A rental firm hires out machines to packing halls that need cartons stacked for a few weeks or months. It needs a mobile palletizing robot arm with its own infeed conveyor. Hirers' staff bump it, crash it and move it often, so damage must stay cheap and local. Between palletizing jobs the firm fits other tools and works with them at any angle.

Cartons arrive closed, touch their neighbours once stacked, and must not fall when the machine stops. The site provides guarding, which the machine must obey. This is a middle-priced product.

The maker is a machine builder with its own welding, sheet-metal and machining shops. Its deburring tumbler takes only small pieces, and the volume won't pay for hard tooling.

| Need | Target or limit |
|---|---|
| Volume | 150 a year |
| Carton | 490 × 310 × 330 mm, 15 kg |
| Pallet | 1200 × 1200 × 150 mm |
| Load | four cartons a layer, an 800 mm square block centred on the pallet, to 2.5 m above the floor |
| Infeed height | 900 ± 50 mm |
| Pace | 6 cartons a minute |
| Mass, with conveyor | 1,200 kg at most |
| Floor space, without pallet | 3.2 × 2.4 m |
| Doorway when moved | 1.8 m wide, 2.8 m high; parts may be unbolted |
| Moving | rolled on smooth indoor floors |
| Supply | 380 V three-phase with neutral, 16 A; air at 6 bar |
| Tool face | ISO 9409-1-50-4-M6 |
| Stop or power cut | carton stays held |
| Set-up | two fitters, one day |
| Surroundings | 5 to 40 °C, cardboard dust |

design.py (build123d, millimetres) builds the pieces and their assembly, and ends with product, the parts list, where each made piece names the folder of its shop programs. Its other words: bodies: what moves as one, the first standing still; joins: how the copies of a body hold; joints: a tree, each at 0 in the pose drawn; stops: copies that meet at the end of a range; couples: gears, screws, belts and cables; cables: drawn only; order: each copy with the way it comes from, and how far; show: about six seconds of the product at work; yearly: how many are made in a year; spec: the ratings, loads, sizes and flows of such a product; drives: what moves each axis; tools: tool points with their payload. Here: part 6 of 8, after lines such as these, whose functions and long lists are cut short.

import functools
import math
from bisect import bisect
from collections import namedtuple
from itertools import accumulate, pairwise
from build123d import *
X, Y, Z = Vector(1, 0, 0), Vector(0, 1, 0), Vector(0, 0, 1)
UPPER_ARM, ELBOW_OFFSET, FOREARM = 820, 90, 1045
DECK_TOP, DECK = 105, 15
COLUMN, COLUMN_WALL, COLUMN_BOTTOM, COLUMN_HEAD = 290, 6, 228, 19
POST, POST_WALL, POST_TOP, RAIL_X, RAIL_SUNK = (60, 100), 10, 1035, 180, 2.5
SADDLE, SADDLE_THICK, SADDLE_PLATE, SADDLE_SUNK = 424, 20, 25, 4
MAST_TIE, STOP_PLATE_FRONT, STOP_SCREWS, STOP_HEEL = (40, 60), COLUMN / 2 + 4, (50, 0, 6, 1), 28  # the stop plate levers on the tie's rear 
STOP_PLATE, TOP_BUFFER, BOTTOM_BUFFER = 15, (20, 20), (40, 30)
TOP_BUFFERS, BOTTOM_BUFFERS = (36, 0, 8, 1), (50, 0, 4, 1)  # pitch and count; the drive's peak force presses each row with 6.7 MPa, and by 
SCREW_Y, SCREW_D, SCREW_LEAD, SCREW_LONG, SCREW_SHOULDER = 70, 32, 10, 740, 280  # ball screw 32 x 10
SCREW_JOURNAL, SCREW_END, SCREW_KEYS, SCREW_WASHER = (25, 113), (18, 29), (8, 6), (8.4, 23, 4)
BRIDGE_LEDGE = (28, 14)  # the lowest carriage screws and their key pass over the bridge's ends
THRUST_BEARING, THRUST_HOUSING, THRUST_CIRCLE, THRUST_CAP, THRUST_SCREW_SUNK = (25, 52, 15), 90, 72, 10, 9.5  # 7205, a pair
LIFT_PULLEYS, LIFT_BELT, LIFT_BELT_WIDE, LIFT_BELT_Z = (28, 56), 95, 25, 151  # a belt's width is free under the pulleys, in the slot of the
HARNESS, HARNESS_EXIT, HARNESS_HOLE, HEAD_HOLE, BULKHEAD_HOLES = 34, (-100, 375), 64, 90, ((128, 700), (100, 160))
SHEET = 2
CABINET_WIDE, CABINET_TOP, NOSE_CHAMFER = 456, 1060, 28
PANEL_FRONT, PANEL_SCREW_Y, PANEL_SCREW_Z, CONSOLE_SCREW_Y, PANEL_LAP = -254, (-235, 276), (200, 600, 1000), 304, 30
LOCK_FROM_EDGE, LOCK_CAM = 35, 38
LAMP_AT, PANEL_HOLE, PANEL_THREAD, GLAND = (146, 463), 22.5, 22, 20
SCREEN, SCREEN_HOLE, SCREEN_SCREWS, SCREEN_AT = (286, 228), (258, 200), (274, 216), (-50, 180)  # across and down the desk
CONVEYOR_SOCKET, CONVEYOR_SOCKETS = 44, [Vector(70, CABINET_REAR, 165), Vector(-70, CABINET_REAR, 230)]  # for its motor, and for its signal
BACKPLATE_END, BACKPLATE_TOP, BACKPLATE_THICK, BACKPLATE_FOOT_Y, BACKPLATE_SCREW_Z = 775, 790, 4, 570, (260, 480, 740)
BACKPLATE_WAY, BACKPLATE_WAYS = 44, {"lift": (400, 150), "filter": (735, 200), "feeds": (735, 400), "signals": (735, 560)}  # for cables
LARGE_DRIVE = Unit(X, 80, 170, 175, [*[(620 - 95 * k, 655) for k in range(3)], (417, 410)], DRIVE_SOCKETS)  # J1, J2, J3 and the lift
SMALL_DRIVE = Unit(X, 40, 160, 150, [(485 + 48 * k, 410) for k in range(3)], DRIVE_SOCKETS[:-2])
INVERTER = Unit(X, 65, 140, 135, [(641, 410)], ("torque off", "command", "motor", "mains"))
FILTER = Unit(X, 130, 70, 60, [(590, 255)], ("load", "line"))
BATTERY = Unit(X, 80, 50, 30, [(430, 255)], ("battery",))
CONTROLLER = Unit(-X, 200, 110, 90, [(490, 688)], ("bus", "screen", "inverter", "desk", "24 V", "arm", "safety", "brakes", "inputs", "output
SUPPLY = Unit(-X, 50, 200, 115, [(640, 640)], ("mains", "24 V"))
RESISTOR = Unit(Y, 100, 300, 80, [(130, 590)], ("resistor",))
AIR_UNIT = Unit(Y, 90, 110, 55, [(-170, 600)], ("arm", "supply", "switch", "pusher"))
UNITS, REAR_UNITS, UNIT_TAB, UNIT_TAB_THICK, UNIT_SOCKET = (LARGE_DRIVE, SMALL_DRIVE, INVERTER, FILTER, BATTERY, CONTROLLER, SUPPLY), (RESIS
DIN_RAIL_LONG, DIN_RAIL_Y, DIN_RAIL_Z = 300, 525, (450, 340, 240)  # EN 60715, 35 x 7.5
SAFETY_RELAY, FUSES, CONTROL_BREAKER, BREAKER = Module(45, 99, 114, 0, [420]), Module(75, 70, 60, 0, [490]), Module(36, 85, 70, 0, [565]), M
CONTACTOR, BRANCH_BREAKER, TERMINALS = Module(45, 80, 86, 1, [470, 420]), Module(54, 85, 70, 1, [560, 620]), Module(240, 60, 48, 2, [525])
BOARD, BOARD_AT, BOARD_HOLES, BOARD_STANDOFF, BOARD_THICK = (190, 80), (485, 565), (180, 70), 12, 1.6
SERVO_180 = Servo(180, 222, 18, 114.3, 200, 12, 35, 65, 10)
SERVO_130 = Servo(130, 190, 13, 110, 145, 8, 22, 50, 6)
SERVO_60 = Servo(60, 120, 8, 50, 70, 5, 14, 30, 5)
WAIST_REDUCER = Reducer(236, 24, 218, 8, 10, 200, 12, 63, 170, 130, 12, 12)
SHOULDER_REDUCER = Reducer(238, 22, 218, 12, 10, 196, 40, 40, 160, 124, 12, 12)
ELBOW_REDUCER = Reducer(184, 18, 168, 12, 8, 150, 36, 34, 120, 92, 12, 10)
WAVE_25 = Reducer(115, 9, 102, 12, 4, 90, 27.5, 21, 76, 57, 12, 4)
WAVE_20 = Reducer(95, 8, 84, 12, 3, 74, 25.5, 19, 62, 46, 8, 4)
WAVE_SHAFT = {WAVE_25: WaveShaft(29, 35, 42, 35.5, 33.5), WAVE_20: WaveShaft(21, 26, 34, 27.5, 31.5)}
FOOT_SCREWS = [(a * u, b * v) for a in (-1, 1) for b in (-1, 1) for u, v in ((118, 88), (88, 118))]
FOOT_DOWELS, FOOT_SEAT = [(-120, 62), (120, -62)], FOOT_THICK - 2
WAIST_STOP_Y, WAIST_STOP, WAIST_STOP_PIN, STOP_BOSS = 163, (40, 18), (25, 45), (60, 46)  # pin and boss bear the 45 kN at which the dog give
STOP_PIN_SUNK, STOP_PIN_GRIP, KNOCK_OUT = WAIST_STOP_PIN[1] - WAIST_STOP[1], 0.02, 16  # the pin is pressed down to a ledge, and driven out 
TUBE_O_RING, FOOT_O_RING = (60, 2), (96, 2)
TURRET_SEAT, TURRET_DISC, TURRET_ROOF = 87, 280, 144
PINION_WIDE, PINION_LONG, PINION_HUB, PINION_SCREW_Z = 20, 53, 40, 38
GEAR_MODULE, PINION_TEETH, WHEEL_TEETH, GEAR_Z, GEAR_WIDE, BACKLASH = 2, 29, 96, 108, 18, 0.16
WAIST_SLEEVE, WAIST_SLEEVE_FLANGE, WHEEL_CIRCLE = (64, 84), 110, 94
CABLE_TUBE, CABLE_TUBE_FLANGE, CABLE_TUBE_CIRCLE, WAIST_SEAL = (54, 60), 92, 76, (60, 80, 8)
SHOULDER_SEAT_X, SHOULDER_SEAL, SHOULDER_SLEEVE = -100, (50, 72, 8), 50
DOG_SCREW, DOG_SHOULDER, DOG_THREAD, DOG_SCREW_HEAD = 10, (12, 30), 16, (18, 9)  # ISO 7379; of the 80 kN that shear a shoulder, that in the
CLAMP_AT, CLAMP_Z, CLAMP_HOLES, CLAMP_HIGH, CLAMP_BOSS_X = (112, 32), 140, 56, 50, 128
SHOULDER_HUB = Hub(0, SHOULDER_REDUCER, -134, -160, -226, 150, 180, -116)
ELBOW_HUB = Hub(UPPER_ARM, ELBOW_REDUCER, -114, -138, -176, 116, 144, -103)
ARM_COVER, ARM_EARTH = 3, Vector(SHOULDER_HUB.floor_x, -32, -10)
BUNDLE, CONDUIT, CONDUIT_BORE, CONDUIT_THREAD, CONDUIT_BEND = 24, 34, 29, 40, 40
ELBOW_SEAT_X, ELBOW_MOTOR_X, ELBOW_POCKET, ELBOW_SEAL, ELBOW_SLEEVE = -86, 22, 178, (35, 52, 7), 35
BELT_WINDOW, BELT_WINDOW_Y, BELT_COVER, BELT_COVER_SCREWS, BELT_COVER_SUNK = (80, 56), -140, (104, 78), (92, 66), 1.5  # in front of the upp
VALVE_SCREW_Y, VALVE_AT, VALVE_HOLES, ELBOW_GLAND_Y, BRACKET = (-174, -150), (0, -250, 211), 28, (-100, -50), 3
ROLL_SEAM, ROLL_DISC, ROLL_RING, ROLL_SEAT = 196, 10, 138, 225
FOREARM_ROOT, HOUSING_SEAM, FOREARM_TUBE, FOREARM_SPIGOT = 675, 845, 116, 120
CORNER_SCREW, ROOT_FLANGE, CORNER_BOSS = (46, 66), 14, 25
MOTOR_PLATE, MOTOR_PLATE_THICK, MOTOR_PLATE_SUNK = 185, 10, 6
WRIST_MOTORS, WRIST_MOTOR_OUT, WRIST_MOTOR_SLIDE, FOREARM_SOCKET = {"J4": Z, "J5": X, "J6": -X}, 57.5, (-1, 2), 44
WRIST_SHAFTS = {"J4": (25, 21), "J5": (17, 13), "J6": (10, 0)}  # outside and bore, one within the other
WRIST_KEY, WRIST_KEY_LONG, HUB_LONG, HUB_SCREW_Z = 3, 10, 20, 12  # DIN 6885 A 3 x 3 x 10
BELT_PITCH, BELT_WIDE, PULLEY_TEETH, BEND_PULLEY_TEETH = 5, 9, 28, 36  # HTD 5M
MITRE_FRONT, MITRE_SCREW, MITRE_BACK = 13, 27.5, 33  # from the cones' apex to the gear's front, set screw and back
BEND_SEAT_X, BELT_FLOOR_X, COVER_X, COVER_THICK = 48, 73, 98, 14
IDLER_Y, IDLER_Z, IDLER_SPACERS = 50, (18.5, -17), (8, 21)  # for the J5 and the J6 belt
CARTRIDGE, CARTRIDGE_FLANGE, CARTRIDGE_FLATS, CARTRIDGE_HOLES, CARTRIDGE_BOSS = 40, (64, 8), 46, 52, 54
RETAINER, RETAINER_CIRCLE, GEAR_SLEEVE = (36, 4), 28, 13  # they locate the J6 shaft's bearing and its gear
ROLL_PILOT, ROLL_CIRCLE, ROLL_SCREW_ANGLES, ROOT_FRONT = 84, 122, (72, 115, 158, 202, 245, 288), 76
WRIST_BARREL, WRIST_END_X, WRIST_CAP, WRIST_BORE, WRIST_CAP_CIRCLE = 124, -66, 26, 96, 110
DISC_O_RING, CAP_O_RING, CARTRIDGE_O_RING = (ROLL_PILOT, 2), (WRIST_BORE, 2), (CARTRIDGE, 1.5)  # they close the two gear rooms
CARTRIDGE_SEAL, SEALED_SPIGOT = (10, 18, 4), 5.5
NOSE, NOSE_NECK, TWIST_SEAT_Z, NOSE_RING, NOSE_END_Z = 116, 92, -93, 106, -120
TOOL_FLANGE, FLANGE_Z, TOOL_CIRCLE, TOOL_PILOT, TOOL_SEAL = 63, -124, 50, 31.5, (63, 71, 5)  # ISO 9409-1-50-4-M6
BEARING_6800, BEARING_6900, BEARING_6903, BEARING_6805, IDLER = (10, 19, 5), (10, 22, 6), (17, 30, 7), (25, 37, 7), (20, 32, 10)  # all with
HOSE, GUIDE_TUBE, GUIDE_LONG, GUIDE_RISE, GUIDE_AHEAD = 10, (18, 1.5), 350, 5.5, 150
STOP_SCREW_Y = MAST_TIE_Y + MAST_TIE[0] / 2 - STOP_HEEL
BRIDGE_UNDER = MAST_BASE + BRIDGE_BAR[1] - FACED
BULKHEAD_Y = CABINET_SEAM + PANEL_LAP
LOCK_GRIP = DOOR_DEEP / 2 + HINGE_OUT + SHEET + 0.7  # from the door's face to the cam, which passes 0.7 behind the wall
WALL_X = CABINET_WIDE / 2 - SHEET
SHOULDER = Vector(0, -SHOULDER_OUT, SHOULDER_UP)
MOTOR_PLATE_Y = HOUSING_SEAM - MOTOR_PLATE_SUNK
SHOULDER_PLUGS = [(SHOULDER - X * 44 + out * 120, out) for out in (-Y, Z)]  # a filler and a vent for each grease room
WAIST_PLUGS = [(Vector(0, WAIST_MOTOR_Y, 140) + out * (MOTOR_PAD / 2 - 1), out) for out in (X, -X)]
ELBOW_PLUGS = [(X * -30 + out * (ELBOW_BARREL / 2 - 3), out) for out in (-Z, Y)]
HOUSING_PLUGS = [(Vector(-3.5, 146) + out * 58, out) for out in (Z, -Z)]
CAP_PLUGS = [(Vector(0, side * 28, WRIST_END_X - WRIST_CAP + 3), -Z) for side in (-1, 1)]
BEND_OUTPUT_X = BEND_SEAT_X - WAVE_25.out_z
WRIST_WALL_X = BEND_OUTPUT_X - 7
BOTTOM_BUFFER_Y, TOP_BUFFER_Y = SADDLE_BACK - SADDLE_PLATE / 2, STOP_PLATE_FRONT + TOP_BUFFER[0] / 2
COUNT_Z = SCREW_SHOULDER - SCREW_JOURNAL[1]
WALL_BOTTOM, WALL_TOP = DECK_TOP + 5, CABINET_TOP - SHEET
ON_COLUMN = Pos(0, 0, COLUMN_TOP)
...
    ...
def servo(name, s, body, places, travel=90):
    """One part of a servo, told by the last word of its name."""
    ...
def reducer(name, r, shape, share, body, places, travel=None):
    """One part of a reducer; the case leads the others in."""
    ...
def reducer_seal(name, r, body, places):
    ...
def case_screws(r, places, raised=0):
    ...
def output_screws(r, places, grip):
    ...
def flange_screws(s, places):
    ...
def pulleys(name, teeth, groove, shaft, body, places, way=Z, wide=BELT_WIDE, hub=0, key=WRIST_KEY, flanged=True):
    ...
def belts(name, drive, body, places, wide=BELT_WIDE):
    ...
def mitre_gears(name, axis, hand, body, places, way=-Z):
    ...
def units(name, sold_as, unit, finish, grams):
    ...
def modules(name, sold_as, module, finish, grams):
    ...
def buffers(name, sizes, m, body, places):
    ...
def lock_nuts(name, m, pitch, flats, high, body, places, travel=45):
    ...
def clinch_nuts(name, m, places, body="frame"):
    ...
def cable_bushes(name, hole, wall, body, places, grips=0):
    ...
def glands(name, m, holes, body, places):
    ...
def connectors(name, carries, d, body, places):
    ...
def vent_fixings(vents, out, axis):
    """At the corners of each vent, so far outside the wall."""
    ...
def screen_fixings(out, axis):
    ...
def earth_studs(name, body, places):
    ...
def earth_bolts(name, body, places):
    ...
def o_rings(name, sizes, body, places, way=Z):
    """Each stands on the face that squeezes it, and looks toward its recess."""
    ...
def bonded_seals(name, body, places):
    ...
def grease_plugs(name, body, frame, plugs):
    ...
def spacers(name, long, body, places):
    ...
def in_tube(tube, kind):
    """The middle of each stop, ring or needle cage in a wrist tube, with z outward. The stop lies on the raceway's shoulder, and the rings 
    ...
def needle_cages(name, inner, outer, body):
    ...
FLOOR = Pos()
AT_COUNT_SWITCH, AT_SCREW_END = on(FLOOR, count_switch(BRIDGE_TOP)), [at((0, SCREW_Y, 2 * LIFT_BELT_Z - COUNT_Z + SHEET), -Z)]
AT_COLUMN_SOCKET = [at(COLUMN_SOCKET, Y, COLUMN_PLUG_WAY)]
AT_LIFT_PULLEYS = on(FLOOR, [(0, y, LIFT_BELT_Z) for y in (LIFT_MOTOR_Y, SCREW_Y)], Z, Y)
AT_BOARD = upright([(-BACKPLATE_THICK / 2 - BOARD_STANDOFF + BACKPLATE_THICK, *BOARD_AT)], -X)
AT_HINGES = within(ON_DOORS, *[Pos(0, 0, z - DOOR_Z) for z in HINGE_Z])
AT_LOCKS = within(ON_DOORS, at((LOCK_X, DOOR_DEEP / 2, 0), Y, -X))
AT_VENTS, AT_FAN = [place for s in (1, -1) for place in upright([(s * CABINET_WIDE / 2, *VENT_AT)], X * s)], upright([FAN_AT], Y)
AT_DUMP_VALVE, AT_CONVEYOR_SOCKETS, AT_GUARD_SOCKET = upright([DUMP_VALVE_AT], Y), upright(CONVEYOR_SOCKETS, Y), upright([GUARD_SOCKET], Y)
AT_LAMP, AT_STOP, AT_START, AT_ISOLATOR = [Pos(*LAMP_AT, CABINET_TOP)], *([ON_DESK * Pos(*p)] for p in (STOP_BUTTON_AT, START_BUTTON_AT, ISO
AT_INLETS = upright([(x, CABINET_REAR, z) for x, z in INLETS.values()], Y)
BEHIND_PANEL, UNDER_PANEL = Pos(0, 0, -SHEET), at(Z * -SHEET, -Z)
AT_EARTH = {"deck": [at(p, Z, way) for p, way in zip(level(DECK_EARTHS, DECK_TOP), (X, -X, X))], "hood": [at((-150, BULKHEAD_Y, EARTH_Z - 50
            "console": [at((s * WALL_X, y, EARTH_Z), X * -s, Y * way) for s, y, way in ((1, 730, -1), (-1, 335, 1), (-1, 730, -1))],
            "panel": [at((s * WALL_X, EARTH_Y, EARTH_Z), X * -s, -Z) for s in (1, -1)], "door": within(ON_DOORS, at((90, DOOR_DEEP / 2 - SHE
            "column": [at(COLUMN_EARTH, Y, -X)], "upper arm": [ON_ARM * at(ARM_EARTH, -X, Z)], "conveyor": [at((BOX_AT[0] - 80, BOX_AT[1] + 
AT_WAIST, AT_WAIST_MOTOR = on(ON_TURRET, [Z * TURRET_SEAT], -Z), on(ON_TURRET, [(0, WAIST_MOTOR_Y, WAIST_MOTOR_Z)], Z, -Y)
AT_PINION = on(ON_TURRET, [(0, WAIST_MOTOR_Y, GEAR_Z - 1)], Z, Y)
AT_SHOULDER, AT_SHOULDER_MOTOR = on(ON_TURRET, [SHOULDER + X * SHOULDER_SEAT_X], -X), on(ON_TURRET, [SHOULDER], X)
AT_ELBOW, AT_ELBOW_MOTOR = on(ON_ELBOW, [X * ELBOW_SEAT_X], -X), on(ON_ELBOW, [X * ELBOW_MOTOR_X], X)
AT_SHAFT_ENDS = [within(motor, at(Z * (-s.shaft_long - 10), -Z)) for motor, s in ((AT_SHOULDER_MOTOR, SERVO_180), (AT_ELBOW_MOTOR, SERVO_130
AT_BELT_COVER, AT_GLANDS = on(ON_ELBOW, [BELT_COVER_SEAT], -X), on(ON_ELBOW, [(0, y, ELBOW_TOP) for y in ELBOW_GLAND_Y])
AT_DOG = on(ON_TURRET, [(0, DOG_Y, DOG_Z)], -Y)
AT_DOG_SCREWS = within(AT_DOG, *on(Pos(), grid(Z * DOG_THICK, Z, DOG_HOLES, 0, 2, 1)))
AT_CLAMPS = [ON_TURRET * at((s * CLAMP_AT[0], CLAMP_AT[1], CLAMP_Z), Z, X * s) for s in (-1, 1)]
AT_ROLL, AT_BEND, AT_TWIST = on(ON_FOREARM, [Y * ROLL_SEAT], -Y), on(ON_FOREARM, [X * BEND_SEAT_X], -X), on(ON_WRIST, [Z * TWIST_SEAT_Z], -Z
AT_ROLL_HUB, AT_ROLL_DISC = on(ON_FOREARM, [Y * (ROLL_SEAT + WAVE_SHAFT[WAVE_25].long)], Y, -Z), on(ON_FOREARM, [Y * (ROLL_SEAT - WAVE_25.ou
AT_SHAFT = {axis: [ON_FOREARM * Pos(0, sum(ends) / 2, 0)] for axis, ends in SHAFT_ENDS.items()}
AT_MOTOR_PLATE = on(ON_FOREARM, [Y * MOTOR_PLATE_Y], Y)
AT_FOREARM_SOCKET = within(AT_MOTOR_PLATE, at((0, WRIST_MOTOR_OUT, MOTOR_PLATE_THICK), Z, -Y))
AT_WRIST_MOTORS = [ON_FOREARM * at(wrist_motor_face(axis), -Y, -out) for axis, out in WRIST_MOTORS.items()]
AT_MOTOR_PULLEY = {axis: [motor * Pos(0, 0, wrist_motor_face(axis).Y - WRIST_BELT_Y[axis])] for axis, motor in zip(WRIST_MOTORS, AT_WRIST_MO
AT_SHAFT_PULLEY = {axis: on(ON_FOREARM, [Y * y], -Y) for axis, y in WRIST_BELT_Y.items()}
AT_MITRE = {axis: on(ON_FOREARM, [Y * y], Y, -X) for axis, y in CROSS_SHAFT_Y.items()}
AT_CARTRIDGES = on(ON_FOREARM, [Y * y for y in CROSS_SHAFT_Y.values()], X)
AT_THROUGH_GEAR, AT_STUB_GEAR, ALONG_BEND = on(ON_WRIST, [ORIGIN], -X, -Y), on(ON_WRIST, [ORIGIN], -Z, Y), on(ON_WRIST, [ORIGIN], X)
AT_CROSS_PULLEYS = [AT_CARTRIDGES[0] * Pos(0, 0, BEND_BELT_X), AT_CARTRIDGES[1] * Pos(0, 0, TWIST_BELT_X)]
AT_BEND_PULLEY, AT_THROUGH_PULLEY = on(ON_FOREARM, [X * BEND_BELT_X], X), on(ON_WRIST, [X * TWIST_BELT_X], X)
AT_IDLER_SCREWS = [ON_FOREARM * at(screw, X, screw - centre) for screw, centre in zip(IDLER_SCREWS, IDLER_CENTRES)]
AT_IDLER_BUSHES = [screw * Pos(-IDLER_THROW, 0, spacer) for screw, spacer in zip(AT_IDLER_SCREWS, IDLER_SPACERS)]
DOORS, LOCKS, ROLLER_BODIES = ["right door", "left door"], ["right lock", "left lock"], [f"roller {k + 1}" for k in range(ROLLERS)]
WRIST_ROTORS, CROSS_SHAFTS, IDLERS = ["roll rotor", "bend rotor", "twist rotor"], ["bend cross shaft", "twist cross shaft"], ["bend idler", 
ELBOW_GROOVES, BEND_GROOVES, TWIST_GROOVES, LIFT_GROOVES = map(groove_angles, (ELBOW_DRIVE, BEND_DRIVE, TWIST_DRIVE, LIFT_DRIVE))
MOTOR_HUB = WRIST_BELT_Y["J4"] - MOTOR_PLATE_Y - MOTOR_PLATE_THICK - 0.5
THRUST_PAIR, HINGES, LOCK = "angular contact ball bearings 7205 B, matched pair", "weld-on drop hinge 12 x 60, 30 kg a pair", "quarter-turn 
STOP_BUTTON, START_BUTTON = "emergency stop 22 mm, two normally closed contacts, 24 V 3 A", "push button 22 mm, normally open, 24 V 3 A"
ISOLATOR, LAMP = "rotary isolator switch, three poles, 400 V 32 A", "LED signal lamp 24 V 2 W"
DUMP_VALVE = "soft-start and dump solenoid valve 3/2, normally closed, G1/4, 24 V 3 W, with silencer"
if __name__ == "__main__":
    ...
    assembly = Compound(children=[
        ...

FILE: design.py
        *screws("Thrust housing screw", 6, 55, "frame", on(FLOOR, ring((0, SCREW_Y, BRIDGE_UNDER + THRUST_SCREW_SUNK), -Z, THRUST_CIRCLE, 6), -Z)),  # Thrust housing screw
        *pulleys("Lift motor pulley", LIFT_PULLEYS[0], LIFT_GROOVES[0], SERVO_130.shaft, "lift rotor", AT_LIFT_PULLEYS[:1], -Z, LIFT_BELT_WIDE, key=SERVO_130.key),  # Lift motor pulley
        *set_screws("Motor set screw: lift", 6, 8, "lift rotor", AT_LIFT_PULLEYS[:1], SERVO_130.shaft),  # Motor set screw
        *made("Count disc", SHEET_STEEL, "zinc steel", "lift screw", [at((0, SCREW_Y, COUNT_Z - SHEET), Z, Y)], -Z, 50),  # Count disc
        *pulleys("Screw pulley", LIFT_PULLEYS[1], LIFT_GROOVES[1], SCREW_END[0], "lift screw", AT_LIFT_PULLEYS[1:], -Z, LIFT_BELT_WIDE, key=SCREW_KEYS[1], flanged=False),  # Screw pulley
        *set_screws("Screw pulley set screw", 6, 20, "lift screw", AT_LIFT_PULLEYS[1:], SCREW_END[0]),  # Screw pulley set screw
        *bought("Pulley washer", "hardened washer DIN 6340 {} x {} x {}".format(*SCREW_WASHER), make_ring(*SCREW_WASHER), "blackened steel", 11, "lift screw", AT_SCREW_END, Z, 20, material=C45),  # Pulley washer
        *buttons("Pulley end screw", 8, 20, "lift screw", within(AT_SCREW_END, Pos(0, 0, SCREW_WASHER[2]))),  # Pulley end screw
        *belts("Lift belt", LIFT_DRIVE, "frame", AT_LIFT_PULLEYS[:1], LIFT_BELT_WIDE),  # Lift belt
        *screws("Carriage screw", 8, 25, "column", on(FLOOR, carriage_screws(COLUMN / 2 + SADDLE_SUNK), -Y)),  # Carriage screw
        *screws("Bridge screw", 10, 30, "frame", on(FLOOR, bridge_screws(BRIDGE_UNDER + BRIDGE_LEDGE[1]))),  # Bridge screw
        *connectors("Column connector", "40 A and signal contacts, air coupling", HARNESS_HOLE, "column", AT_COLUMN_SOCKET),  # Column connector
        *screws("Connector screw: column", 4, 12, "column", on(AT_COLUMN_SOCKET[0], connector_screws(HARNESS_HOLE, Z * 4))),  # Connector screw
        *earth_bolts("Earth bolt: column", "column", AT_EARTH["column"]),  # Earth bolt
        *made("Stop plate", S235, BLACK, "frame", [Pos(0, 0, POST_TOP)]),  # Stop plate
        *buttons("Stop plate screw", 10, 35, "frame", on(FLOOR, grid((0, STOP_SCREW_Y, POST_TOP + STOP_PLATE), Z, *STOP_SCREWS))),  # Stop plate screw
        *buffers("Upper buffer", TOP_BUFFER, 6, "frame", on(FLOOR, grid((0, TOP_BUFFER_Y, POST_TOP), Z, *TOP_BUFFERS), -Z)),  # Upper buffer

        *made("Cabinet nose", SHEET_STEEL, WHITE, "frame", HERE),  # Cabinet nose
        *made("Cabinet top", SHEET_STEEL, WHITE, "frame", [Pos(0, 0, WALL_TOP)]),  # Cabinet top
        *made("Bulkhead", SHEET_STEEL, WHITE, "frame", HERE, Y),  # Bulkhead
        *clinch_nuts("Clinch nut M5: nose", 5, [place for s in (-1, 1) for place in on(FLOOR, side_screws(s * (WALL_X - SHEET), PANEL_SCREW_Y[:1]), X * -s)]),  # Clinch nut M5
        *clinch_nuts("Clinch nut M5: bulkhead", 5, [*[place for s in (-1, 1) for place in on(FLOOR, side_screws(s * (WALL_X - SHEET), (PANEL_SCREW_Y[1], CONSOLE_SCREW_Y)), X * -s)],
                                         *on(FLOOR, backplate_screws(BULKHEAD_Y - SHEET), -Y)]),  # Clinch nut M5
        *earth_studs("Earth stud: hood", "frame", AT_EARTH["hood"]),  # Earth stud
        *cable_bushes("Bulkhead grip", HARNESS_HOLE, SHEET, "frame", on(FLOOR, [(x, BULKHEAD_Y, z) for x, z in BULKHEAD_HOLES[:1]], Y), HARNESS),  # Bulkhead grip
        *cable_bushes("Bulkhead bush", HARNESS_HOLE, SHEET, "frame", on(FLOOR, [(x, BULKHEAD_Y, z) for x, z in BULKHEAD_HOLES[1:]], Y)),  # Bulkhead bush
        *screws("Cabinet screw: hood", 8, 16, "frame", on(FLOOR, cabinet_screws(DECK_TOP + SHEET)["nose"] + cabinet_screws(DECK_TOP + SHEET)["bulkhead"]), way=[Z * 18, Y * 55, X * 500]),  # Cabinet screw
        *made("Backplate", S235, "zinc steel", "frame", HERE, Y, 100),  # Backplate
        *standard("Board standoff", f"STANDOFF M3x{BOARD_STANDOFF}", make_standoff(), "frame", on(FLOOR, grid((BACKPLATE_THICK / 2, *BOARD_AT), X, *BOARD_HOLES), -X), -Z),  # Board standoff
        *cable_bushes("Backplate bush", BACKPLATE_WAY, BACKPLATE_THICK, "frame", on(FLOOR, [(BACKPLATE_THICK / 2, y, z) for y, z in BACKPLATE_WAYS.values()], X)),  # Backplate bush
        *screws("Cabinet screw: backplate", 8, 16, "frame", on(FLOOR, cabinet_screws(DECK_TOP + BACKPLATE_THICK)["backplate"])),  # Cabinet screw
        *buttons("Backplate screw", 5, 10, "frame", on(FLOOR, backplate_screws(BULKHEAD_Y + BACKPLATE_THICK), Y)),  # Backplate screw
        *units("Large drive", "servo drive 380 V, 3 kW, 11.9 A, 30 A peak, EtherCAT, safe torque off, DC link terminals, brake chopper", LARGE_DRIVE, DARK, 2300),  # Large drive
        *units("Small drive", "servo drive 220 V, 400 W, 2.8 A, 10 A peak, EtherCAT, safe torque off", SMALL_DRIVE, DARK, 900),  # Small drive
        *units("Inverter", "frequency inverter 380 V, 0.75 kW, safe torque off", INVERTER, DARK, 1200),  # Inverter
        *units("Controller", "PLC with eight-axis motion controller, 24 V 15 W, 32 inputs and outputs", CONTROLLER, GREY, 950),  # Controller
        *units("Power supply", "power supply 230 V to 24 V, 14.6 A, 350 W", SUPPLY, "aluminium", 760),  # Power supply
        *units("Mains filter", "mains filter, three phases and neutral, 400 V 30 A", FILTER, "nickel", 900),  # Mains filter
        *units("Encoder battery", "battery box 3.6 V for absolute encoders", BATTERY, DARK, 110),  # Encoder battery
        *buttons("Unit screw", 4, 8, "frame", [place for unit in UNITS for place in on(FLOOR, unit_screws(unit, UNIT_TAB_THICK), unit.looks)]),  # Unit screw
        *bought("DIN rail", "DIN rail 35 x 7.5, 300 long", make_din_rail(), "zinc steel", 100, "frame", upright([(-BACKPLATE_THICK / 2, DIN_RAIL_Y, z) for z in DIN_RAIL_Z], -X), material=SHEET_STEEL),  # DIN rail
        *buttons("DIN rail screw", 4, 6, "frame", on(FLOOR, din_screws(-BACKPLATE_THICK / 2 - 1), -X)),  # DIN rail screw
        *modules("Main breaker", "circuit breaker, three poles, 400 V, D16", BREAKER, "white plastic", 360),  # Main breaker
        *modules("Contactor", "contactor, three poles, 400 V 25 A, coil 24 V", CONTACTOR, GREY, 520),  # Contactor
        *modules("Safety relay", "two-channel safety relay 24 V, 6 A, with monitored reset, instant and delayed contacts", SAFETY_RELAY, "yellow plastic", 320),  # Safety relay
        *modules("Control breaker", "circuit breaker, two poles, 230 V, C6", CONTROL_BREAKER, "white plastic", 240),  # Control breaker
        *modules("Branch breaker", "circuit breaker, three poles, 400 V, C6", BRANCH_BREAKER, "white plastic", 360),  # Branch breaker
        *modules("Fuse block", "five fuse terminals 24 V, with links of 1 to 6.3 A", FUSES, GREY, 110),  # Fuse block
        *modules("Terminal row", "row of terminal blocks 4 mm2, 800 V 32 A, with earth blocks", TERMINALS, GREY, 420),  # Terminal row
        *made("Brake board", "FR4", "green plastic", "frame", AT_BOARD, Z, 60),  # Brake board
        *screws("Board screw", 3, 8, "frame", within(AT_BOARD, *on(Pos(), grid(Z * BOARD_THICK, Z, *BOARD_HOLES)))),  # Board screw
        *made("Desk", SHEET_STEEL, WHITE, "frame", HERE),  # Desk
        *made("Console side", SHEET_STEEL, WHITE, "frame", [Pos(WALL_X, 0, 0), Pos(-WALL_X - SHEET, 0, 0)], Z, 1000),  # Console side
        *clinch_nuts("Clinch nut M4: console", 4, vent_fixings(AT_VENTS, -SHEET, -Z)),  # Clinch nut M4
        *clinch_nuts("Clinch nut M4: desk", 4, screen_fixings(-SHEET, -Z) + on(FLOOR, shifted(rear_wall_nuts(), Y * -SHEET), -Y)),  # Clinch nut M4
        *earth_studs("Earth stud: console", "frame", AT_EARTH["console"]),  # Earth stud
        *bought("Hinge pin half", HINGES, make_hinge_half(False), WHITE, 34, "frame", AT_HINGES, X, material=S235),  # Hinge pin half
        *bought("Filter fan", "filter fan 24 V 10 W, 140 m3/h", make_vent(True), GREY, 380, "frame", AT_FAN),  # Filter fan
        *bought("Outlet filter", "louvred outlet filter 150 x 150", make_vent(False), GREY, 120, "frame", AT_VENTS),  # Outlet filter
        *bought("Touch screen", "touch screen 10 inch, 24 V 8 W", make_touch_screen(), DARK, 1100, "frame", [ON_DESK * Pos(*SCREEN_AT)]),  # Touch screen
        *buttons("Vent and screen screw", 4, 12, "frame", vent_fixings(AT_VENTS + AT_FAN, 6, Z) + screen_fixings(6, Z)),  # Vent and screen screw
        *bought("Signal lamp", LAMP, make_panel_head(((25, 0), (25, 10), (23, 10), (23, 24), (19, 35), (11, 42), (0, 44))), "#2fd66a plastic", 60, "frame", AT_LAMP),  # Signal lamp
        *bought("Lamp socket", LAMP, make_contact_block(30, 30, 26), DARK, 15, "frame", within(AT_LAMP, BEHIND_PANEL), -Z, 1000),  # Lamp socket
        *bought("Stop button", STOP_BUTTON, make_panel_head(((15, 0), (15, 12), (9, 12), (9, 18), (20, 20), (20, 28), (12, 33), (0, 34))), RED, 45, "frame", AT_STOP),  # Stop button
        *bought("Stop contacts", STOP_BUTTON, make_contact_block(30, 42, 44), DARK, 35, "frame", within(AT_STOP, BEHIND_PANEL), -Z, 1000),  # Stop contacts
        *bought("Start button", START_BUTTON, make_panel_head(((15, 0), (15, 10), (12, 10), (12, 13), (0, 13))), "green plastic", 25, "frame", AT_START),  # Start button
        *bought("Start contacts", START_BUTTON, make_contact_block(30, 42, 44), DARK, 25, "frame", within(AT_START, BEHIND_PANEL), -Z, 1000),  # Start contacts
        *bought("Isolator knob", ISOLATOR, make_panel_head(((26, 0), (26, 6), (19, 6), (19, 12), (0, 12)), 36), RED, 40, "frame", AT_ISOLATOR),  # Isolator knob
        *bought("Isolator contacts", ISOLATOR, make_contact_block(50, 50, 55), DARK, 160, "frame", within(AT_ISOLATOR, BEHIND_PANEL), -Z, 1000),  # Isolator contacts
        *glands("Mains gland", GLAND, ((0, 0, 13),), "frame", AT_INLETS[:1]),  # Mains gland
        *glands("Outlet gland", GLAND, ((0, 0, HOSE),), "frame", AT_INLETS[1:3]),  # Outlet gland
        *glands("Valve gland", GLAND, ((-3, 0, 4), (3, 0, 4)), "frame", AT_INLETS[3:]),  # Valve gland
        *lock_nuts("Gland nut", GLAND, 1.5, 24, 3, "frame", within(AT_INLETS, UNDER_PANEL), 600),  # Gland nut
        *screws("Cabinet screw: desk", 8, 16, "frame", on(FLOOR, cabinet_screws(DECK_TOP + SHEET)["desk"])),  # Cabinet screw
        *units("Braking resistor", "braking resistor 40 ohm 1000 W in a touch guard, with thermal cut-out", RESISTOR, "zinc steel", 2200),  # Braking resistor
        *units("Air unit", "filter regulator G1/4, 6 bar, with pressure switch 24 V", AIR_UNIT, GREY, 520),  # Air unit
        *buttons("Rear unit screw", 4, 10, "frame", on(FLOOR, [p for unit in REAR_UNITS for p in unit_screws(unit, UNIT_TAB_THICK)], Y)),  # Rear unit screw
        *bought("Dump valve", DUMP_VALVE, make_valve_body(), "aluminium", 210, "frame", AT_DUMP_VALVE),  # Dump valve
        *bought("Dump valve coil", DUMP_VALVE, make_valve_coil(), DARK, 90, "frame", AT_DUMP_VALVE, WITH_LAST),  # Dump valve coil
        *screws("Valve screw: dump", 4, 55, "frame", on(AT_DUMP_VALVE[0], grid(Z * 48, Z, VALVE_HOLES, 0, 2, 1)), finish="zinc steel"),  # Valve screw
        *connectors("Conveyor connector", "10 A", CONVEYOR_SOCKET, "frame", AT_CONVEYOR_SOCKETS + AT_GUARD_SOCKET),  # Conveyor connector
        *screws("Connector screw: conveyor", 4, 12, "frame", within(AT_CONVEYOR_SOCKETS + AT_GUARD_SOCKET, *on(Pos(), connector_screws(CONVEYOR_SOCKET, Z * 4)))),  # Connector screw
        *made("Side panel", SHEET_STEEL, WHITE, "frame", [Pos(WALL_X, 0, 0), Pos(-WALL_X - SHEET, 0, 0)], Z, 1000),  # Side panel
        *earth_studs("Earth stud: panel", "frame", AT_EARTH["panel"]),  # Earth stud
        *screws("Panel screw", 5, 10, "frame", [place for s in (-1, 1) for place in on(FLOOR, side_screws(s * CABINET_WIDE / 2, (*PANEL_SCREW_Y, CONSOLE_SCREW_Y)), X * s)], "ISO7380"),  # Panel screw
        *made("Door", SHEET_STEEL, WHITE, DOORS, ON_DOORS),  # Door
        *earth_studs("Earth stud: door", DOORS, AT_EARTH["door"]),  # Earth stud
        *bought("Hinge socket half", HINGES, make_hinge_half(True), WHITE, 21, DOORS, AT_HINGES, -X, material=S235),  # Hinge socket half
        *bought("Lock housing", LOCK, make_lock_housing(), GREY, 110, DOORS, AT_LOCKS, material="zinc"),  # Lock housing
        *bought("Lock handle", LOCK, make_lock_handle(), "chrome", 95, LOCKS, AT_LOCKS, WITH_LAST, material="zinc"),  # Lock handle
        *lock_nuts("Lock housing nut", PANEL_THREAD, 1.5, 27, 4, DOORS, within(AT_LOCKS, UNDER_PANEL)),  # Lock housing nut
        *bought("Lock cam", f"cam {LOCK_CAM} for a quarter-turn lock", make_lock_cam(), "zinc steel", 18, LOCKS, within(AT_LOCKS, Pos(0, 0, -LOCK_GRIP - 3)), -Z, material=S235),  # Lock cam
        *screws("Cam screw", 5, 8, LOCKS, within(AT_LOCKS, at(Z * (-LOCK_GRIP - 3), -Z)), "ISO7380"),  # Cam screw

        *made("Turret", "ductile iron", ORANGE, "turret", [ON_TURRET]),  # Turret
        *lip_seal("Waist seal", WAIST_SEAL, "turret", on(ON_TURRET, [Z * (GEAR_Z + GEAR_WIDE + 4 + WAIST_SEAL[2])], -Z), Z),  # Waist seal
        *reducer("Waist reducer case", WAIST_REDUCER, make_reducer_case(WAIST_REDUCER, 55), 0.5, "turret", AT_WAIST, 100),  # Waist reducer case
        *reducer("Waist reducer output", WAIST_REDUCER, make_reducer_output(WAIST_REDUCER, WAIST_SLEEVE[1]), 0.42, "column", on(ON_COLUMN, [Z * TURRET_SEAT], -Z)),  # Waist reducer output
        *reducer("Waist reducer input", WAIST_REDUCER, make_waist_input(), 0.08, "waist input", AT_WAIST),  # Waist reducer input
        *reducer_seal("Waist reducer O-ring", WAIST_REDUCER, "turret", AT_WAIST),  # Waist reducer O-ring

        *made("Centre gear", "alloy steel 42CrMo4", BRIGHT, "waist input", [ON_TURRET * Pos(0, 0, GEAR_Z)]),  # Centre gear
        *screws("Centre gear screw", 6, 16, "waist input", on(ON_TURRET, ring(Z * (GEAR_Z + GEAR_WIDE - 7), Z, WHEEL_CIRCLE, 8))),  # Centre gear screw
        *screws("Turret case screw: waist", 10, 40, "turret", case_screws(WAIST_REDUCER, AT_WAIST)),  # Turret case screw
        *o_rings("Face O-ring: foot", FOOT_O_RING, "column", on(ON_COLUMN, [Z * (TURRET_SEAT - WAIST_REDUCER.out_z)], -Z)),  # Face O-ring
        *made("Arm foot", "ductile iron", ORANGE, "column", [ON_COLUMN], -Z),  # Arm foot
        *bought("Stop pin", "hardened steel pin {} m6 x {}".format(*WAIST_STOP_PIN), make_dowel(WAIST_STOP_PIN[0] + 0.02, WAIST_STOP_PIN[1]), BRIGHT, 173, "column", [ON_COLUMN * Pos(0, WAIST_STOP_Y, STOP_BOSS[1] - STOP_PIN_SUNK)], Z, 50),  # Stop pin
        *bought("Stop sleeve", "polyurethane spring {} x {}, bore {}".format(*WAIST_STOP, WAIST_STOP_PIN[0]), make_ring(WAIST_STOP_PIN[0] - 0.4, *WAIST_STOP), "black rubber", 17, "column",
                [ON_COLUMN * Pos(0, WAIST_STOP_Y, STOP_BOSS[1])], Z, 30, material="rubber"),  # Stop sleeve
        *screws("Waist output screw", 12, 30, "column", on(ON_COLUMN, ring(Z * 13, -Z, WAIST_REDUCER.out_circle, WAIST_REDUCER.out_count), -Z)),  # Waist output screw
        *o_rings("Tube O-ring", TUBE_O_RING, "column", [ON_COLUMN * Pos(0, 0, 8)], -Z),  # Tube O-ring
        *made("Cable tube", C45, BRIGHT, "column", [ON_COLUMN], -Z),  # Cable tube
        *screws("Cable tube screw", 5, 12, "column", on(ON_COLUMN, ring(Z * 2, -Z, CABLE_TUBE_CIRCLE, 4), -Z)),  # Cable tube screw
        *standard("Foot dowel", "ISO2338 10x24", make_dowel(10, 24), "column", on(ON_COLUMN, level(FOOT_DOWELS, -11)), -Z),  # Foot dowel
        *screws("Foot screw", 14, 40, "column", outward(ON_COLUMN, level(FOOT_SCREWS, FOOT_SEAT), Z), way=[Z * 42, X * 150]),  # Foot screw
        *servo("Waist stator", SERVO_130, "turret", AT_WAIST_MOTOR),  # Waist stator
        *servo("Waist rotor", SERVO_130, "waist rotor", within(AT_WAIST_MOTOR, Rot(0, 0, 180))),  # Waist rotor
        *servo("Waist brake", SERVO_130, "turret", AT_WAIST_MOTOR),  # Waist brake
        *servo("Waist encoder", SERVO_130, "turret", AT_WAIST_MOTOR),  # Waist encoder
        *servo("Servo plug: waist", SERVO_130, "turret", AT_WAIST_MOTOR),  # Servo plug
        *made("Pinion", "alloy steel 42CrMo4", BRIGHT, "waist rotor", AT_PINION, -Z),  # Pinion
        *set_screws("Motor set screw: pinion", 6, 8, "waist rotor", within(AT_PINION, Rot(0, 0, -90)), SERVO_130.shaft, PINION_SCREW_Z),  # Motor set screw
        *screws("Motor screw: waist", 8, 25, "turret", flange_screws(SERVO_130, AT_WAIST_MOTOR)),  # Motor screw
        *lip_seal("Shoulder seal", SHOULDER_SEAL, "turret", on(ON_TURRET, [SHOULDER - X * 4], -X), -Z),  # Shoulder seal
        *reducer("Shoulder reducer case", SHOULDER_REDUCER, make_reducer_case(SHOULDER_REDUCER, 32), 0.5, "turret", AT_SHOULDER, 120),  # Shoulder reducer case
        *reducer("Shoulder reducer output", SHOULDER_REDUCER, make_reducer_output(SHOULDER_REDUCER, SHOULDER_SLEEVE), 0.44, "upper arm", on(ON_ARM, [X * SHOULDER_SEAT_X], -X)),  # Shoulder reducer output
        *reducer("Shoulder reducer input", SHOULDER_REDUCER, make_input_sleeve(SHOULDER_SLEEVE, SERVO_180, SHOULDER_SEAT_X), 0.06, "shoulder rotor", AT_SHOULDER),  # Shoulder reducer input
        *reducer_seal("Shoulder reducer O-ring", SHOULDER_REDUCER, "turret", AT_SHOULDER),  # Shoulder reducer O-ring
        *screws("Turret case screw: shoulder", 10, 40, "turret", case_screws(SHOULDER_REDUCER, AT_SHOULDER)),  # Turret case screw
        *servo("Shoulder stator", SERVO_180, "turret", AT_SHOULDER_MOTOR, 180),  # Shoulder stator
        *servo("Shoulder rotor", SERVO_180, "shoulder rotor", AT_SHOULDER_MOTOR),  # Shoulder rotor
        *servo("Shoulder brake", SERVO_180, "turret", AT_SHOULDER_MOTOR),  # Shoulder brake
        *servo("Shoulder encoder", SERVO_180, "turret", AT_SHOULDER_MOTOR),  # Shoulder encoder
        *servo("Shoulder plug", SERVO_180, "turret", AT_SHOULDER_MOTOR),  # Shoulder plug
        *screws("Shoulder motor screw", 12, 35, "turret", flange_screws(SERVO_180, AT_SHOULDER_MOTOR)),  # Shoulder motor screw
        *bonded_seals("Input seal: shoulder", "shoulder rotor", AT_SHAFT_ENDS[0]),  # Input seal
        *screws("Input screw: shoulder", 8, 25, "shoulder rotor", within(AT_SHAFT_ENDS[0], Pos(Z))),  # Input screw
        *bought("Shoulder end cap", f"sealing end cap {SHOULDER_SLEEVE} x 7, nbr", make_ring(0, SHOULDER_SLEEVE + 0.1, 7), "black rubber", 18, "upper arm", within(AT_SHOULDER, Pos(0, 0, SHOULDER_REDUCER.out_z - 10)), material=NBR),  # Shoulder end cap
        *made("Stop dog", S235, BLACK, "turret", AT_DOG, Z, 40),  # Stop dog
        *bought("Dog screw", "shoulder screw ISO 7379, {} x {}, M{}, class 12.9".format(*DOG_SHOULDER, DOG_SCREW), make_shoulder_screw(), BRIGHT, 52, "turret", AT_DOG_SCREWS, Z, 50),  # Dog screw
        *bought("Cable clamp", f"conduit clamp {CONDUIT} with two ears", make_cable_clamp(), ORANGE, 70, "turret", AT_CLAMPS, Z, 12),  # Cable clamp
        *screws("Clamp screw", 6, 16, "turret", within(AT_CLAMPS, *on(Pos(), grid(Z * 8, Z, 0, CLAMP_HOLES, 1, 2))), way=[Z * 70, X * 200]),  # Clamp screw
        *grease_plugs("Grease plug: turret", "turret", ON_TURRET, SHOULDER_PLUGS + WAIST_PLUGS),  # Grease plug
        *made("Upper arm", "ductile iron", ORANGE, "upper arm", [ON_ARM], -X),  # Upper arm
        *screws("Shoulder output screw", 12, 40, "upper arm", on(ON_ARM, ring(X * SHOULDER_HUB.floor_x, -X, SHOULDER_REDUCER.out_circle, SHOULDER_REDUCER.out_count), -X)),  # Shoulder output screw
        *earth_bolts("Earth bolt: arm", "upper arm", AT_EARTH["upper arm"]),  # Earth bolt

        *made("Elbow housing", A356, ORANGE, "forearm", [ON_ELBOW]),  # Elbow housing
        *lip_seal("Elbow seal", ELBOW_SEAL, "forearm", on(ON_ELBOW, [X * (ELBOW_MOTOR_X - 4)], -X), -Z),  # Elbow seal
        *reducer("Elbow reducer case", ELBOW_REDUCER, make_reducer_case(ELBOW_REDUCER, 26), 0.5, "forearm", AT_ELBOW, 130),  # Elbow reducer case
        *reducer("Elbow reducer output", ELBOW_REDUCER, make_reducer_output(ELBOW_REDUCER, ELBOW_SLEEVE), 0.44, "upper arm", on(ON_ARM, [(ELBOW_SEAT_X, 0, UPPER_ARM)], -X)),  # Elbow reducer output
        *reducer("Elbow reducer input", ELBOW_REDUCER, make_input_sleeve(ELBOW_SLEEVE, SERVO_130, ELBOW_SEAT_X - ELBOW_MOTOR_X), 0.06, "elbow rotor", AT_ELBOW),  # Elbow reducer input
        *reducer_seal("Elbow reducer O-ring", ELBOW_REDUCER, "forearm", AT_ELBOW),  # Elbow reducer O-ring
        *screws("Elbow case screw", 8, 30, "forearm", case_screws(ELBOW_REDUCER, AT_ELBOW)),  # Elbow case screw
        *servo("Elbow stator", SERVO_130, "forearm", within(AT_ELBOW_MOTOR, Rot(0, 0, -90)), 150),  # Elbow stator
        *servo("Elbow rotor", SERVO_130, "elbow rotor", AT_ELBOW_MOTOR),  # Elbow rotor
        *servo("Elbow brake", SERVO_130, "forearm", AT_ELBOW_MOTOR),  # Elbow brake
        *servo("Elbow encoder", SERVO_130, "forearm", AT_ELBOW_MOTOR),  # Elbow encoder
        *servo("Servo plug: elbow", SERVO_130, "forearm", within(AT_ELBOW_MOTOR, Rot(0, 0, -90))),  # Servo plug
        *screws("Motor screw: elbow", 8, 25, "forearm", flange_screws(SERVO_130, AT_ELBOW_MOTOR)),  # Motor screw
        *bonded_seals("Input seal: elbow", "elbow rotor", AT_SHAFT_ENDS[1]),  # Input seal
        *screws("Input screw: elbow", 8, 25, "elbow rotor", within(AT_SHAFT_ENDS[1], Pos(Z))),  # Input screw
        *bought("Elbow end cap", f"sealing end cap {ELBOW_SLEEVE} x 7, nbr", make_ring(0, ELBOW_SLEEVE + 0.1, 7), "black rubber", 10, "upper arm", within(AT_ELBOW, Pos(0, 0, ELBOW_REDUCER.out_z - 10)), material=NBR),  # Elbow end cap
        *screws("Clamp screw: elbow", 6, 16, "forearm", on(ON_ELBOW, mount_screws())),  # Clamp screw
        *made("Belt cover", "aluminium 5052-H32", ORANGE, "forearm", AT_BELT_COVER, Z, 30),  # Belt cover
        *buttons("Cover screw: belt", 5, 10, "forearm", within(AT_BELT_COVER, *on(Pos(), grid(Z * ARM_COVER, Z, *BELT_COVER_SCREWS)))),  # Cover screw
        *grease_plugs("Grease plug: elbow", "forearm", ON_ELBOW, ELBOW_PLUGS),  # Grease plug
        *screws("Elbow output screw", 10, 35, "upper arm", on(ON_ARM, ring((ELBOW_HUB.floor_x, 0, UPPER_ARM), -X, ELBOW_REDUCER.out_circle, ELBOW_REDUCER.out_count), -X)),  # Elbow output screw

        *made("Forearm", A356, ORANGE, "forearm", [ON_FOREARM]),  # Forearm
        *reducer("Roll reducer case", WAVE_25, make_reducer_case(WAVE_25, WAVE_25.out_z - 3), 0.5, "forearm", AT_ROLL, 100),  # Roll reducer case
        *reducer("Roll reducer output", WAVE_25, make_reducer_output(WAVE_25, WAVE_SHAFT[WAVE_25].d), 0.42, "wrist housing", AT_ROLL),  # Roll reducer output
        *reducer("Roll wave generator", WAVE_25, make_wave_generator(WAVE_25), 0.08, "roll input", AT_ROLL),  # Roll wave generator
        *reducer_seal("Wrist reducer O-ring: roll", WAVE_25, "forearm", AT_ROLL),  # Wrist reducer O-ring
        *made("Roll hub", ALUMINIUM, "aluminium", "roll input", AT_ROLL_HUB),  # Roll hub
        *screws("Roll hub screw", 3, 25, "roll input", on(AT_ROLL_HUB[0], ring(Z * HUB_LONG, Z, WAVE_SHAFT[WAVE_25].circle, 6))),  # Roll hub screw
        *made("Roll tube", BEARING_STEEL, BRIGHT, "roll input", AT_SHAFT["J4"], Y),  # Roll tube
        *made("Roll tube ring", ALUMINIUM, "aluminium", "roll input", in_tube("J4", "ring"), Z, 100),  # Roll tube ring
        *needle_cages("Roll tube cage", "J5", "J4", "roll input"),  # Roll tube cage
        *made("Roll tube stop", ALUMINIUM, "aluminium", "roll input", in_tube("J4", "stop"), Z, 100),  # Roll tube stop
        *keys("Wrist key: roll hub", "roll input", within(AT_ROLL_HUB, Rot(0, 0, 90)), "J4", HUB_SCREW_Z),  # Wrist key
        *key_screws("Roll hub set screw", 5, 8, "roll input", within(AT_ROLL_HUB, Rot(0, 0, 90)), "J4", HUB_SCREW_Z),  # Roll hub set screw
        *screws("Wrist case screw: roll", 4, 16, "forearm", case_screws(WAVE_25, AT_ROLL)),  # Wrist case screw
        *made("Motor housing", A356, ORANGE, "forearm", [ON_FOREARM], Y, 250),  # Motor housing
        *screws("Forearm screw", 8, 30, "forearm", on(ON_FOREARM, corner_screws(FOREARM_ROOT - ROOT_FLANGE, False), -Y)),  # Forearm screw
        *made("Motor plate", ALUMINIUM, "aluminium", "forearm", AT_MOTOR_PLATE),  # Motor plate
        *servo("Wrist stator", SERVO_60, "forearm", AT_WRIST_MOTORS),  # Wrist stator
        *servo("Wrist rotor", SERVO_60, WRIST_ROTORS, AT_WRIST_MOTORS),  # Wrist rotor
        *servo("Wrist brake", SERVO_60, "forearm", AT_WRIST_MOTORS),  # Wrist brake
        *servo("Wrist encoder", SERVO_60, "forearm", AT_WRIST_MOTORS),  # Wrist encoder
        *screws("Wrist motor screw", 5, 16, "forearm", within(AT_WRIST_MOTORS, *on(Pos(), servo_holes(SERVO_60, Z * -MOTOR_PLATE_THICK, Z), -Z))),  # Wrist motor screw
        *screws("Motor plate screw", 6, 16, "forearm", on(ON_FOREARM, corner_screws(MOTOR_PLATE_Y + MOTOR_PLATE_THICK - 6.5, False), Y)),  # Motor plate screw
        *inner_rings("Plate bearing inner", 6805, BEARING_6805, "roll input", within(AT_MOTOR_PLATE, Pos(0, 0, MOTOR_PLATE_THICK - BEARING_6805[2])), Z, 60),  # Plate bearing inner
        *outer_rings("Plate bearing outer", 6805, BEARING_6805, "forearm", within(AT_MOTOR_PLATE, Pos(0, 0, MOTOR_PLATE_THICK - BEARING_6805[2]))),  # Plate bearing outer
        *made("Roll disc", C45, "blackened steel", "wrist housing", AT_ROLL_DISC),  # Roll disc
        *standard("Roll dowel", "ISO2338 6x16", make_dowel(6, 16), "wrist housing", on(ON_FOREARM, spots(Y * (ROLL_SEAM + 8), Y, ROLL_CIRCLE, [0]), -Y)),  # Roll dowel
        *screws("Wrist screw: roll disc", 4, 12, "wrist housing", output_screws(WAVE_25, AT_ROLL, 6)),  # Wrist screw
        *inner_rings("Disc bearing inner", 6903, BEARING_6903, "bend tube", within(AT_MITRE["J5"], Pos(0, 0, MITRE_BACK)), -Z),  # Disc bearing inner
        *outer_rings("Disc bearing outer", 6903, BEARING_6903, "wrist housing", within(AT_MITRE["J5"], Pos(0, 0, MITRE_BACK))),  # Disc bearing outer
        *made("Bend tube", BEARING_STEEL, BRIGHT, "bend tube", AT_SHAFT["J5"], -Y, 760),  # Bend tube
        *made("Bend tube ring", ALUMINIUM, "aluminium", "bend tube", in_tube("J5", "ring"), Z, 100),  # Bend tube ring
        *needle_cages("Bend tube cage", "J6", "J5", "bend tube"),  # Bend tube cage
        *made("Bend tube stop", ALUMINIUM, "aluminium", "bend tube", in_tube("J5", "stop"), Z, 100),  # Bend tube stop
        *shims("Bend gear shim", "J5", "bend tube", AT_MITRE["J5"]),  # Bend gear shim
        *keys("Wrist key: bend gear", "bend tube", AT_MITRE["J5"], "J5", MITRE_SCREW),  # Wrist key
        *mitre_gears("Bend mitre gear", "J5", 1, "bend tube", AT_MITRE["J5"]),  # Bend mitre gear
        *key_screws("Gear set screw: bend", 4, 6, "bend tube", AT_MITRE["J5"], "J5", MITRE_SCREW),  # Gear set screw
        *made("Twist shaft", SHAFT_STEEL, BRIGHT, "twist shaft", AT_SHAFT["J6"], -Y, 860),  # Twist shaft
        *bought("Gear circlip", "external circlip DIN 471 10 x 1", make_circlip(), "blackened steel", 0.35, "twist shaft", on(ON_FOREARM, [Y * CIRCLIP_Y], Y), -Z, 70, material="spring steel", flexible=True),  # Gear circlip
        *shims("Gear shim: twist", "J6", "twist shaft", AT_MITRE["J6"]),  # Gear shim
        *keys("Wrist key: twist gear", "twist shaft", AT_MITRE["J6"], "J6", MITRE_SCREW),  # Wrist key
        *mitre_gears("Twist mitre gear", "J6", 1, "twist shaft", AT_MITRE["J6"]),  # Twist mitre gear
        *key_screws("Gear set screw: twist", 4, 6, "twist shaft", AT_MITRE["J6"], "J6", MITRE_SCREW),  # Gear set screw
        *made("Gear sleeve", C45, BRIGHT, "twist shaft", on(ON_FOREARM, [Y * SLEEVE_Y], Y), -Z, 50),  # Gear sleeve
        *shims("Gear shim: sleeve", "J6", "twist shaft", on(ON_FOREARM, [Y * (SLEEVE_Y - MITRE_BACK)], Y)),  # Gear shim
        *pulleys("Wrist motor pulley", PULLEY_TEETH, ELBOW_GROOVES[0], SERVO_60.shaft, WRIST_ROTORS, sum(AT_MOTOR_PULLEY.values(), []), -Z, hub=MOTOR_HUB, key=SERVO_60.key),  # Wrist motor pulley
        *set_screws("Motor pulley set screw", 4, 6, WRIST_ROTORS, AT_WRIST_MOTORS, SERVO_60.shaft, -MOTOR_PLATE_THICK - 3.5),  # Motor pulley set screw
        *keys("Wrist key: roll pulley", "roll input", AT_SHAFT_PULLEY["J4"], "J4"),  # Wrist key
        *pulleys("Roll tube pulley", PULLEY_TEETH, ELBOW_GROOVES[1], WRIST_SHAFTS["J4"][0], "roll input", AT_SHAFT_PULLEY["J4"], -Z, flanged=False),  # Roll tube pulley
        *key_screws("Roll pulley set screw", 4, 5, "roll input", AT_SHAFT_PULLEY["J4"], "J4"),  # Roll pulley set screw
        *keys("Wrist key: bend pulley", "bend tube", AT_SHAFT_PULLEY["J5"], "J5"),  # Wrist key
        *pulleys("Bend tube pulley", PULLEY_TEETH, ELBOW_GROOVES[1], WRIST_SHAFTS["J5"][0], "bend tube", AT_SHAFT_PULLEY["J5"], -Z, flanged=False),  # Bend tube pulley
        *key_screws("Bend pulley set screw", 4, 8, "bend tube", AT_SHAFT_PULLEY["J5"], "J5"),  # Bend pulley set screw
        *keys("Wrist key: twist pulley", "twist shaft", AT_SHAFT_PULLEY["J6"], "J6"),  # Wrist key
        *pulleys("Twist shaft pulley", PULLEY_TEETH, ELBOW_GROOVES[1], WRIST_SHAFTS["J6"][0], "twist shaft", AT_SHAFT_PULLEY["J6"], -Z, flanged=False),  # Twist shaft pulley
        *key_screws("Pulley set screw: twist", 4, 12, "twist shaft", AT_SHAFT_PULLEY["J6"], "J6"),  # Pulley set screw
        *belts("Motor belt", ELBOW_DRIVE, "forearm", sum(AT_MOTOR_PULLEY.values(), [])),  # Motor belt
        *connectors("Forearm connector", "10 A and signal contacts", FOREARM_SOCKET, "forearm", AT_FOREARM_SOCKET),  # Forearm connector
        *screws("Connector screw: forearm", 4, 12, "forearm", on(AT_FOREARM_SOCKET[0], connector_screws(FOREARM_SOCKET, Z * 4))),  # Connector screw
        *o_rings("Disc O-ring", DISC_O_RING, "wrist housing", on(ON_FOREARM, [Y * ROLL_SEAM], -Y)),  # Disc O-ring
        *made("Wrist housing", A356, ORANGE, "wrist housing", [ON_FOREARM], -Y),  # Wrist housing
        *screws("Wrist housing screw", 6, 20, "wrist housing", on(ON_FOREARM, spots(Y * (ROLL_SEAM - 12), Y, ROLL_CIRCLE, ROLL_SCREW_ANGLES), -Y)),  # Wrist housing screw
        *inner_rings("Front bearing inner", 6800, BEARING_6800, "twist shaft", on(ON_FOREARM, [Y * (ROOT_FRONT + 1)], Y), -Z),  # Front bearing inner
        *outer_rings("Front bearing outer", 6800, BEARING_6800, "wrist housing", on(ON_FOREARM, [Y * (ROOT_FRONT + 1)], Y)),  # Front bearing outer
        *bought("Shaft end washer", "washer 5.3 x 12.5 x 1.5", make_ring(5.3, 12.5, 1.5), "zinc steel", 1.2, "twist shaft", on(ON_FOREARM, [Y * (ROOT_FRONT + 1)], -Y), Z, 20, material=S235),  # Shaft end washer
        *screws("Shaft end screw", 5, 10, "twist shaft", on(ON_FOREARM, [Y * (ROOT_FRONT - 0.5)], -Y)),  # Shaft end screw
        *made("Bearing retainer", ALUMINIUM, "aluminium", "wrist housing", on(ON_FOREARM, [Y * ROOT_FRONT], -Y), Z, 20),  # Bearing retainer
        *screws("Retainer screw", 3, 10, "wrist housing", on(ON_FOREARM, retainer_screws(Y * (ROOT_FRONT - RETAINER[1]), -Y), -Y)),  # Retainer screw
        *grease_plugs("Grease plug: housing", "wrist housing", ON_FOREARM, HOUSING_PLUGS),  # Grease plug
        *o_rings("Cartridge O-ring", CARTRIDGE_O_RING, "wrist housing", within(AT_CARTRIDGES, at(Z * BELT_FLOOR_X, -Z)), -Z),  # Cartridge O-ring
        *made("Cartridge", ALUMINIUM, "aluminium", "wrist housing", AT_CARTRIDGES),  # Cartridge
        *lip_seal("Cartridge seal", CARTRIDGE_SEAL, "wrist housing", within(AT_CARTRIDGES, at(Z * (MITRE_BACK + BEARING_6900[2] + CARTRIDGE_SEAL[2] + 1), -Z)), Z),  # Cartridge seal
        *inner_rings("Wrist bearing inner: cartridge", 6900, BEARING_6900, CROSS_SHAFTS, within(AT_CARTRIDGES, at(Z * MITRE_BACK), at(Z * (BELT_FLOOR_X + CARTRIDGE_FLANGE[1]), -Z)), -Z),  # Wrist bearing inner
        *outer_rings("Wrist bearing outer: cartridge", 6900, BEARING_6900, "wrist housing", within(AT_CARTRIDGES, at(Z * MITRE_BACK), at(Z * (BELT_FLOOR_X + CARTRIDGE_FLANGE[1]), -Z))),  # Wrist bearing outer
        *made("Cross shaft", SHAFT_STEEL, BRIGHT, CROSS_SHAFTS, [ON_FOREARM * Pos(sum(CROSS_SHAFT_ENDS) / 2, y, 0) for y in CROSS_SHAFT_Y.values()], X),  # Cross shaft
        *shims("Gear shim: cross", "J6", CROSS_SHAFTS, AT_CARTRIDGES),  # Gear shim
        *keys("Wrist key: cross gear", CROSS_SHAFTS, AT_CARTRIDGES, "J6", MITRE_SCREW),  # Wrist key
        *mitre_gears("Cross mitre gear", "J6", -1, CROSS_SHAFTS, AT_CARTRIDGES),  # Cross mitre gear
        *key_screws("Gear set screw: cross", 4, 6, CROSS_SHAFTS, AT_CARTRIDGES, "J6", MITRE_SCREW),  # Gear set screw
        *keys("Wrist key: cross pulley", CROSS_SHAFTS, AT_CROSS_PULLEYS, "J6"),  # Wrist key
        *screws("Cartridge screw", 4, 10, "wrist housing", within(AT_CARTRIDGES, *on(Pos(), grid(Z * (BELT_FLOOR_X + CARTRIDGE_FLANGE[1] - 4.5), Z, 0, CARTRIDGE_HOLES, 1, 2)))),  # Cartridge screw
        *reducer("Bend reducer case", WAVE_25, make_reducer_case(WAVE_25, WAVE_25.out_z - 3), 0.5, "wrist housing", AT_BEND, 100),  # Bend reducer case
        *reducer("Bend reducer output", WAVE_25, make_reducer_output(WAVE_25, WAVE_SHAFT[WAVE_25].d), 0.42, "wrist", on(ON_WRIST, [X * BEND_SEAT_X], -X)),  # Bend reducer output
        *reducer("Bend wave generator", WAVE_25, make_wave_generator(WAVE_25), 0.08, "bend input", AT_BEND),  # Bend wave generator
        *reducer_seal("Wrist reducer O-ring: bend", WAVE_25, "wrist housing", AT_BEND),  # Wrist reducer O-ring
        *screws("Wrist case screw: bend", 4, 16, "wrist housing", case_screws(WAVE_25, AT_BEND)),  # Wrist case screw
        *made("Bend pulley", ALUMINIUM, "aluminium", "bend input", AT_BEND_PULLEY, Z, 40),  # Bend pulley
        *screws("Bend pulley screw", 3, 16, "bend input", within(AT_BEND_PULLEY, *on(Pos(), spots(Z * 2.5, Z, WAVE_SHAFT[WAVE_25].circle, range(0, 360, 60))))),  # Bend pulley screw
        *inner_rings("Wrist bearing inner: pulley", 6900, BEARING_6900, "through shaft", AT_BEND_PULLEY),  # Wrist bearing inner
        *outer_rings("Wrist bearing outer: pulley", 6900, BEARING_6900, "bend input", AT_BEND_PULLEY),  # Wrist bearing outer
        *made("Wrist body", A356, ORANGE, "wrist", [ON_WRIST], -X),  # Wrist body
        *screws("Wrist screw: body", 4, 12, "wrist", output_screws(WAVE_25, on(ON_WRIST, [X * BEND_SEAT_X], -X), BEND_OUTPUT_X - WRIST_WALL_X)),  # Wrist screw
        *reducer("Twist reducer case", WAVE_20, make_reducer_case(WAVE_20, WAVE_20.out_z - 3), 0.5, "wrist", AT_TWIST, 100),  # Twist reducer case
        *reducer("Twist reducer output", WAVE_20, make_reducer_output(WAVE_20, WAVE_SHAFT[WAVE_20].d), 0.42, "gripper", AT_TWIST),  # Twist reducer output
        *reducer("Twist wave generator", WAVE_20, make_wave_generator(WAVE_20), 0.08, "twist input", AT_TWIST),  # Twist wave generator
        *reducer_seal("Twist reducer O-ring", WAVE_20, "wrist", AT_TWIST),  # Twist reducer O-ring
        *made("Twist stub", C45, BRIGHT, "twist input", [ON_WRIST]),  # Twist stub
        *screws("Stub screw", 3, 12, "twist input", on(ON_WRIST, spots(Z * (TWIST_SEAT_Z + WAVE_SHAFT[WAVE_20].long + 5), Z, WAVE_SHAFT[WAVE_20].circle, range(0, 360, 60)))),  # Stub screw
        *shims("Gear shim: stub", "J6", "twist input", AT_STUB_GEAR),  # Gear shim
        *keys("Wrist key: stub gear", "twist input", AT_STUB_GEAR, "J6", MITRE_SCREW - 2),  # Wrist key
        *made("Nose ring", ALUMINIUM, ORANGE, "wrist", [ON_WRIST], -Z),  # Nose ring
        *screws("Nose ring screw", 3, 25, "wrist", on(ON_WRIST, ring(Z * (NOSE_END_Z + 8), -Z, WAVE_20.circle, WAVE_20.count), -Z)),  # Nose ring screw
        *lip_seal("Flange seal", TOOL_SEAL, "wrist", [ON_WRIST * Pos(0, 0, NOSE_END_Z)], -Z),  # Flange seal
        *made("Tool flange", C45, BRIGHT, "gripper", [ON_WRIST], -Z),  # Tool flange
        *screws("Wrist screw: tool flange", 4, 12, "gripper", on(ON_WRIST, ring(Z * (FLANGE_Z + 5), -Z, WAVE_20.out_circle, WAVE_20.out_count), -Z)),  # Wrist screw
        *mitre_gears("Stub mitre gear", "J6", -1, "twist input", AT_STUB_GEAR, [Z * -22, Y * -150]),  # Stub mitre gear
        *key_screws("Gear set screw: stub", 4, 6, "twist input", AT_STUB_GEAR, "J6", MITRE_SCREW, 120),  # Gear set screw
        *made("Through shaft", SHAFT_STEEL, BRIGHT, "through shaft", [ON_WRIST * Pos(sum(THROUGH_SHAFT_ENDS) / 2, 0, 0)]),  # Through shaft
        *keys("Wrist key: through gear", "through shaft", AT_THROUGH_GEAR, "J6", MITRE_SCREW),  # Wrist key
        *mitre_gears("Through mitre gear", "J6", 1, "through shaft", AT_THROUGH_GEAR, Z),  # Through mitre gear
        *key_screws("Gear set screw: through", 4, 6, "through shaft", AT_THROUGH_GEAR, "J6", MITRE_SCREW),  # Gear set screw
        *shims("Gear shim: through", "J6", "through shaft", AT_THROUGH_GEAR, Z),  # Gear shim
        *inner_rings("Wrist bearing inner: cap", 6900, BEARING_6900, "through shaft", within(AT_THROUGH_GEAR, Pos(0, 0, MITRE_BACK))),  # Wrist bearing inner
        *outer_rings("Wrist bearing outer: cap", 6900, BEARING_6900, "wrist", within(AT_THROUGH_GEAR, Pos(0, 0, MITRE_BACK))),  # Wrist bearing outer
        *o_rings("Face O-ring: cap", CAP_O_RING, "wrist", on(ON_WRIST, [X * WRIST_END_X], X), -Z),  # Face O-ring
        *made("Wrist cap", ALUMINIUM, ORANGE, "wrist", ALONG_BEND, -Z),  # Wrist cap
        *screws("Wrist screw: cap", 4, 12, "wrist", on(ON_WRIST, ring(X * (WRIST_END_X - 6), -X, WRIST_CAP_CIRCLE, 6), -X)),  # Wrist screw
        *grease_plugs("Grease plug: cap", "wrist", ALONG_BEND[0], CAP_PLUGS),  # Grease plug
        *keys("Wrist key: through pulley", "through shaft", AT_THROUGH_PULLEY, "J6"),  # Wrist key
        *spacers("Bend idler spacer", IDLER_SPACERS[0], "wrist housing", AT_IDLER_SCREWS[:1]),  # Bend idler spacer
        *spacers("Twist idler spacer", IDLER_SPACERS[1], "wrist housing", AT_IDLER_SCREWS[1:]),  # Twist idler spacer
        *made("Idler bush", C45, "blackened steel", "wrist housing", AT_IDLER_BUSHES, Z, 40),  # Idler bush
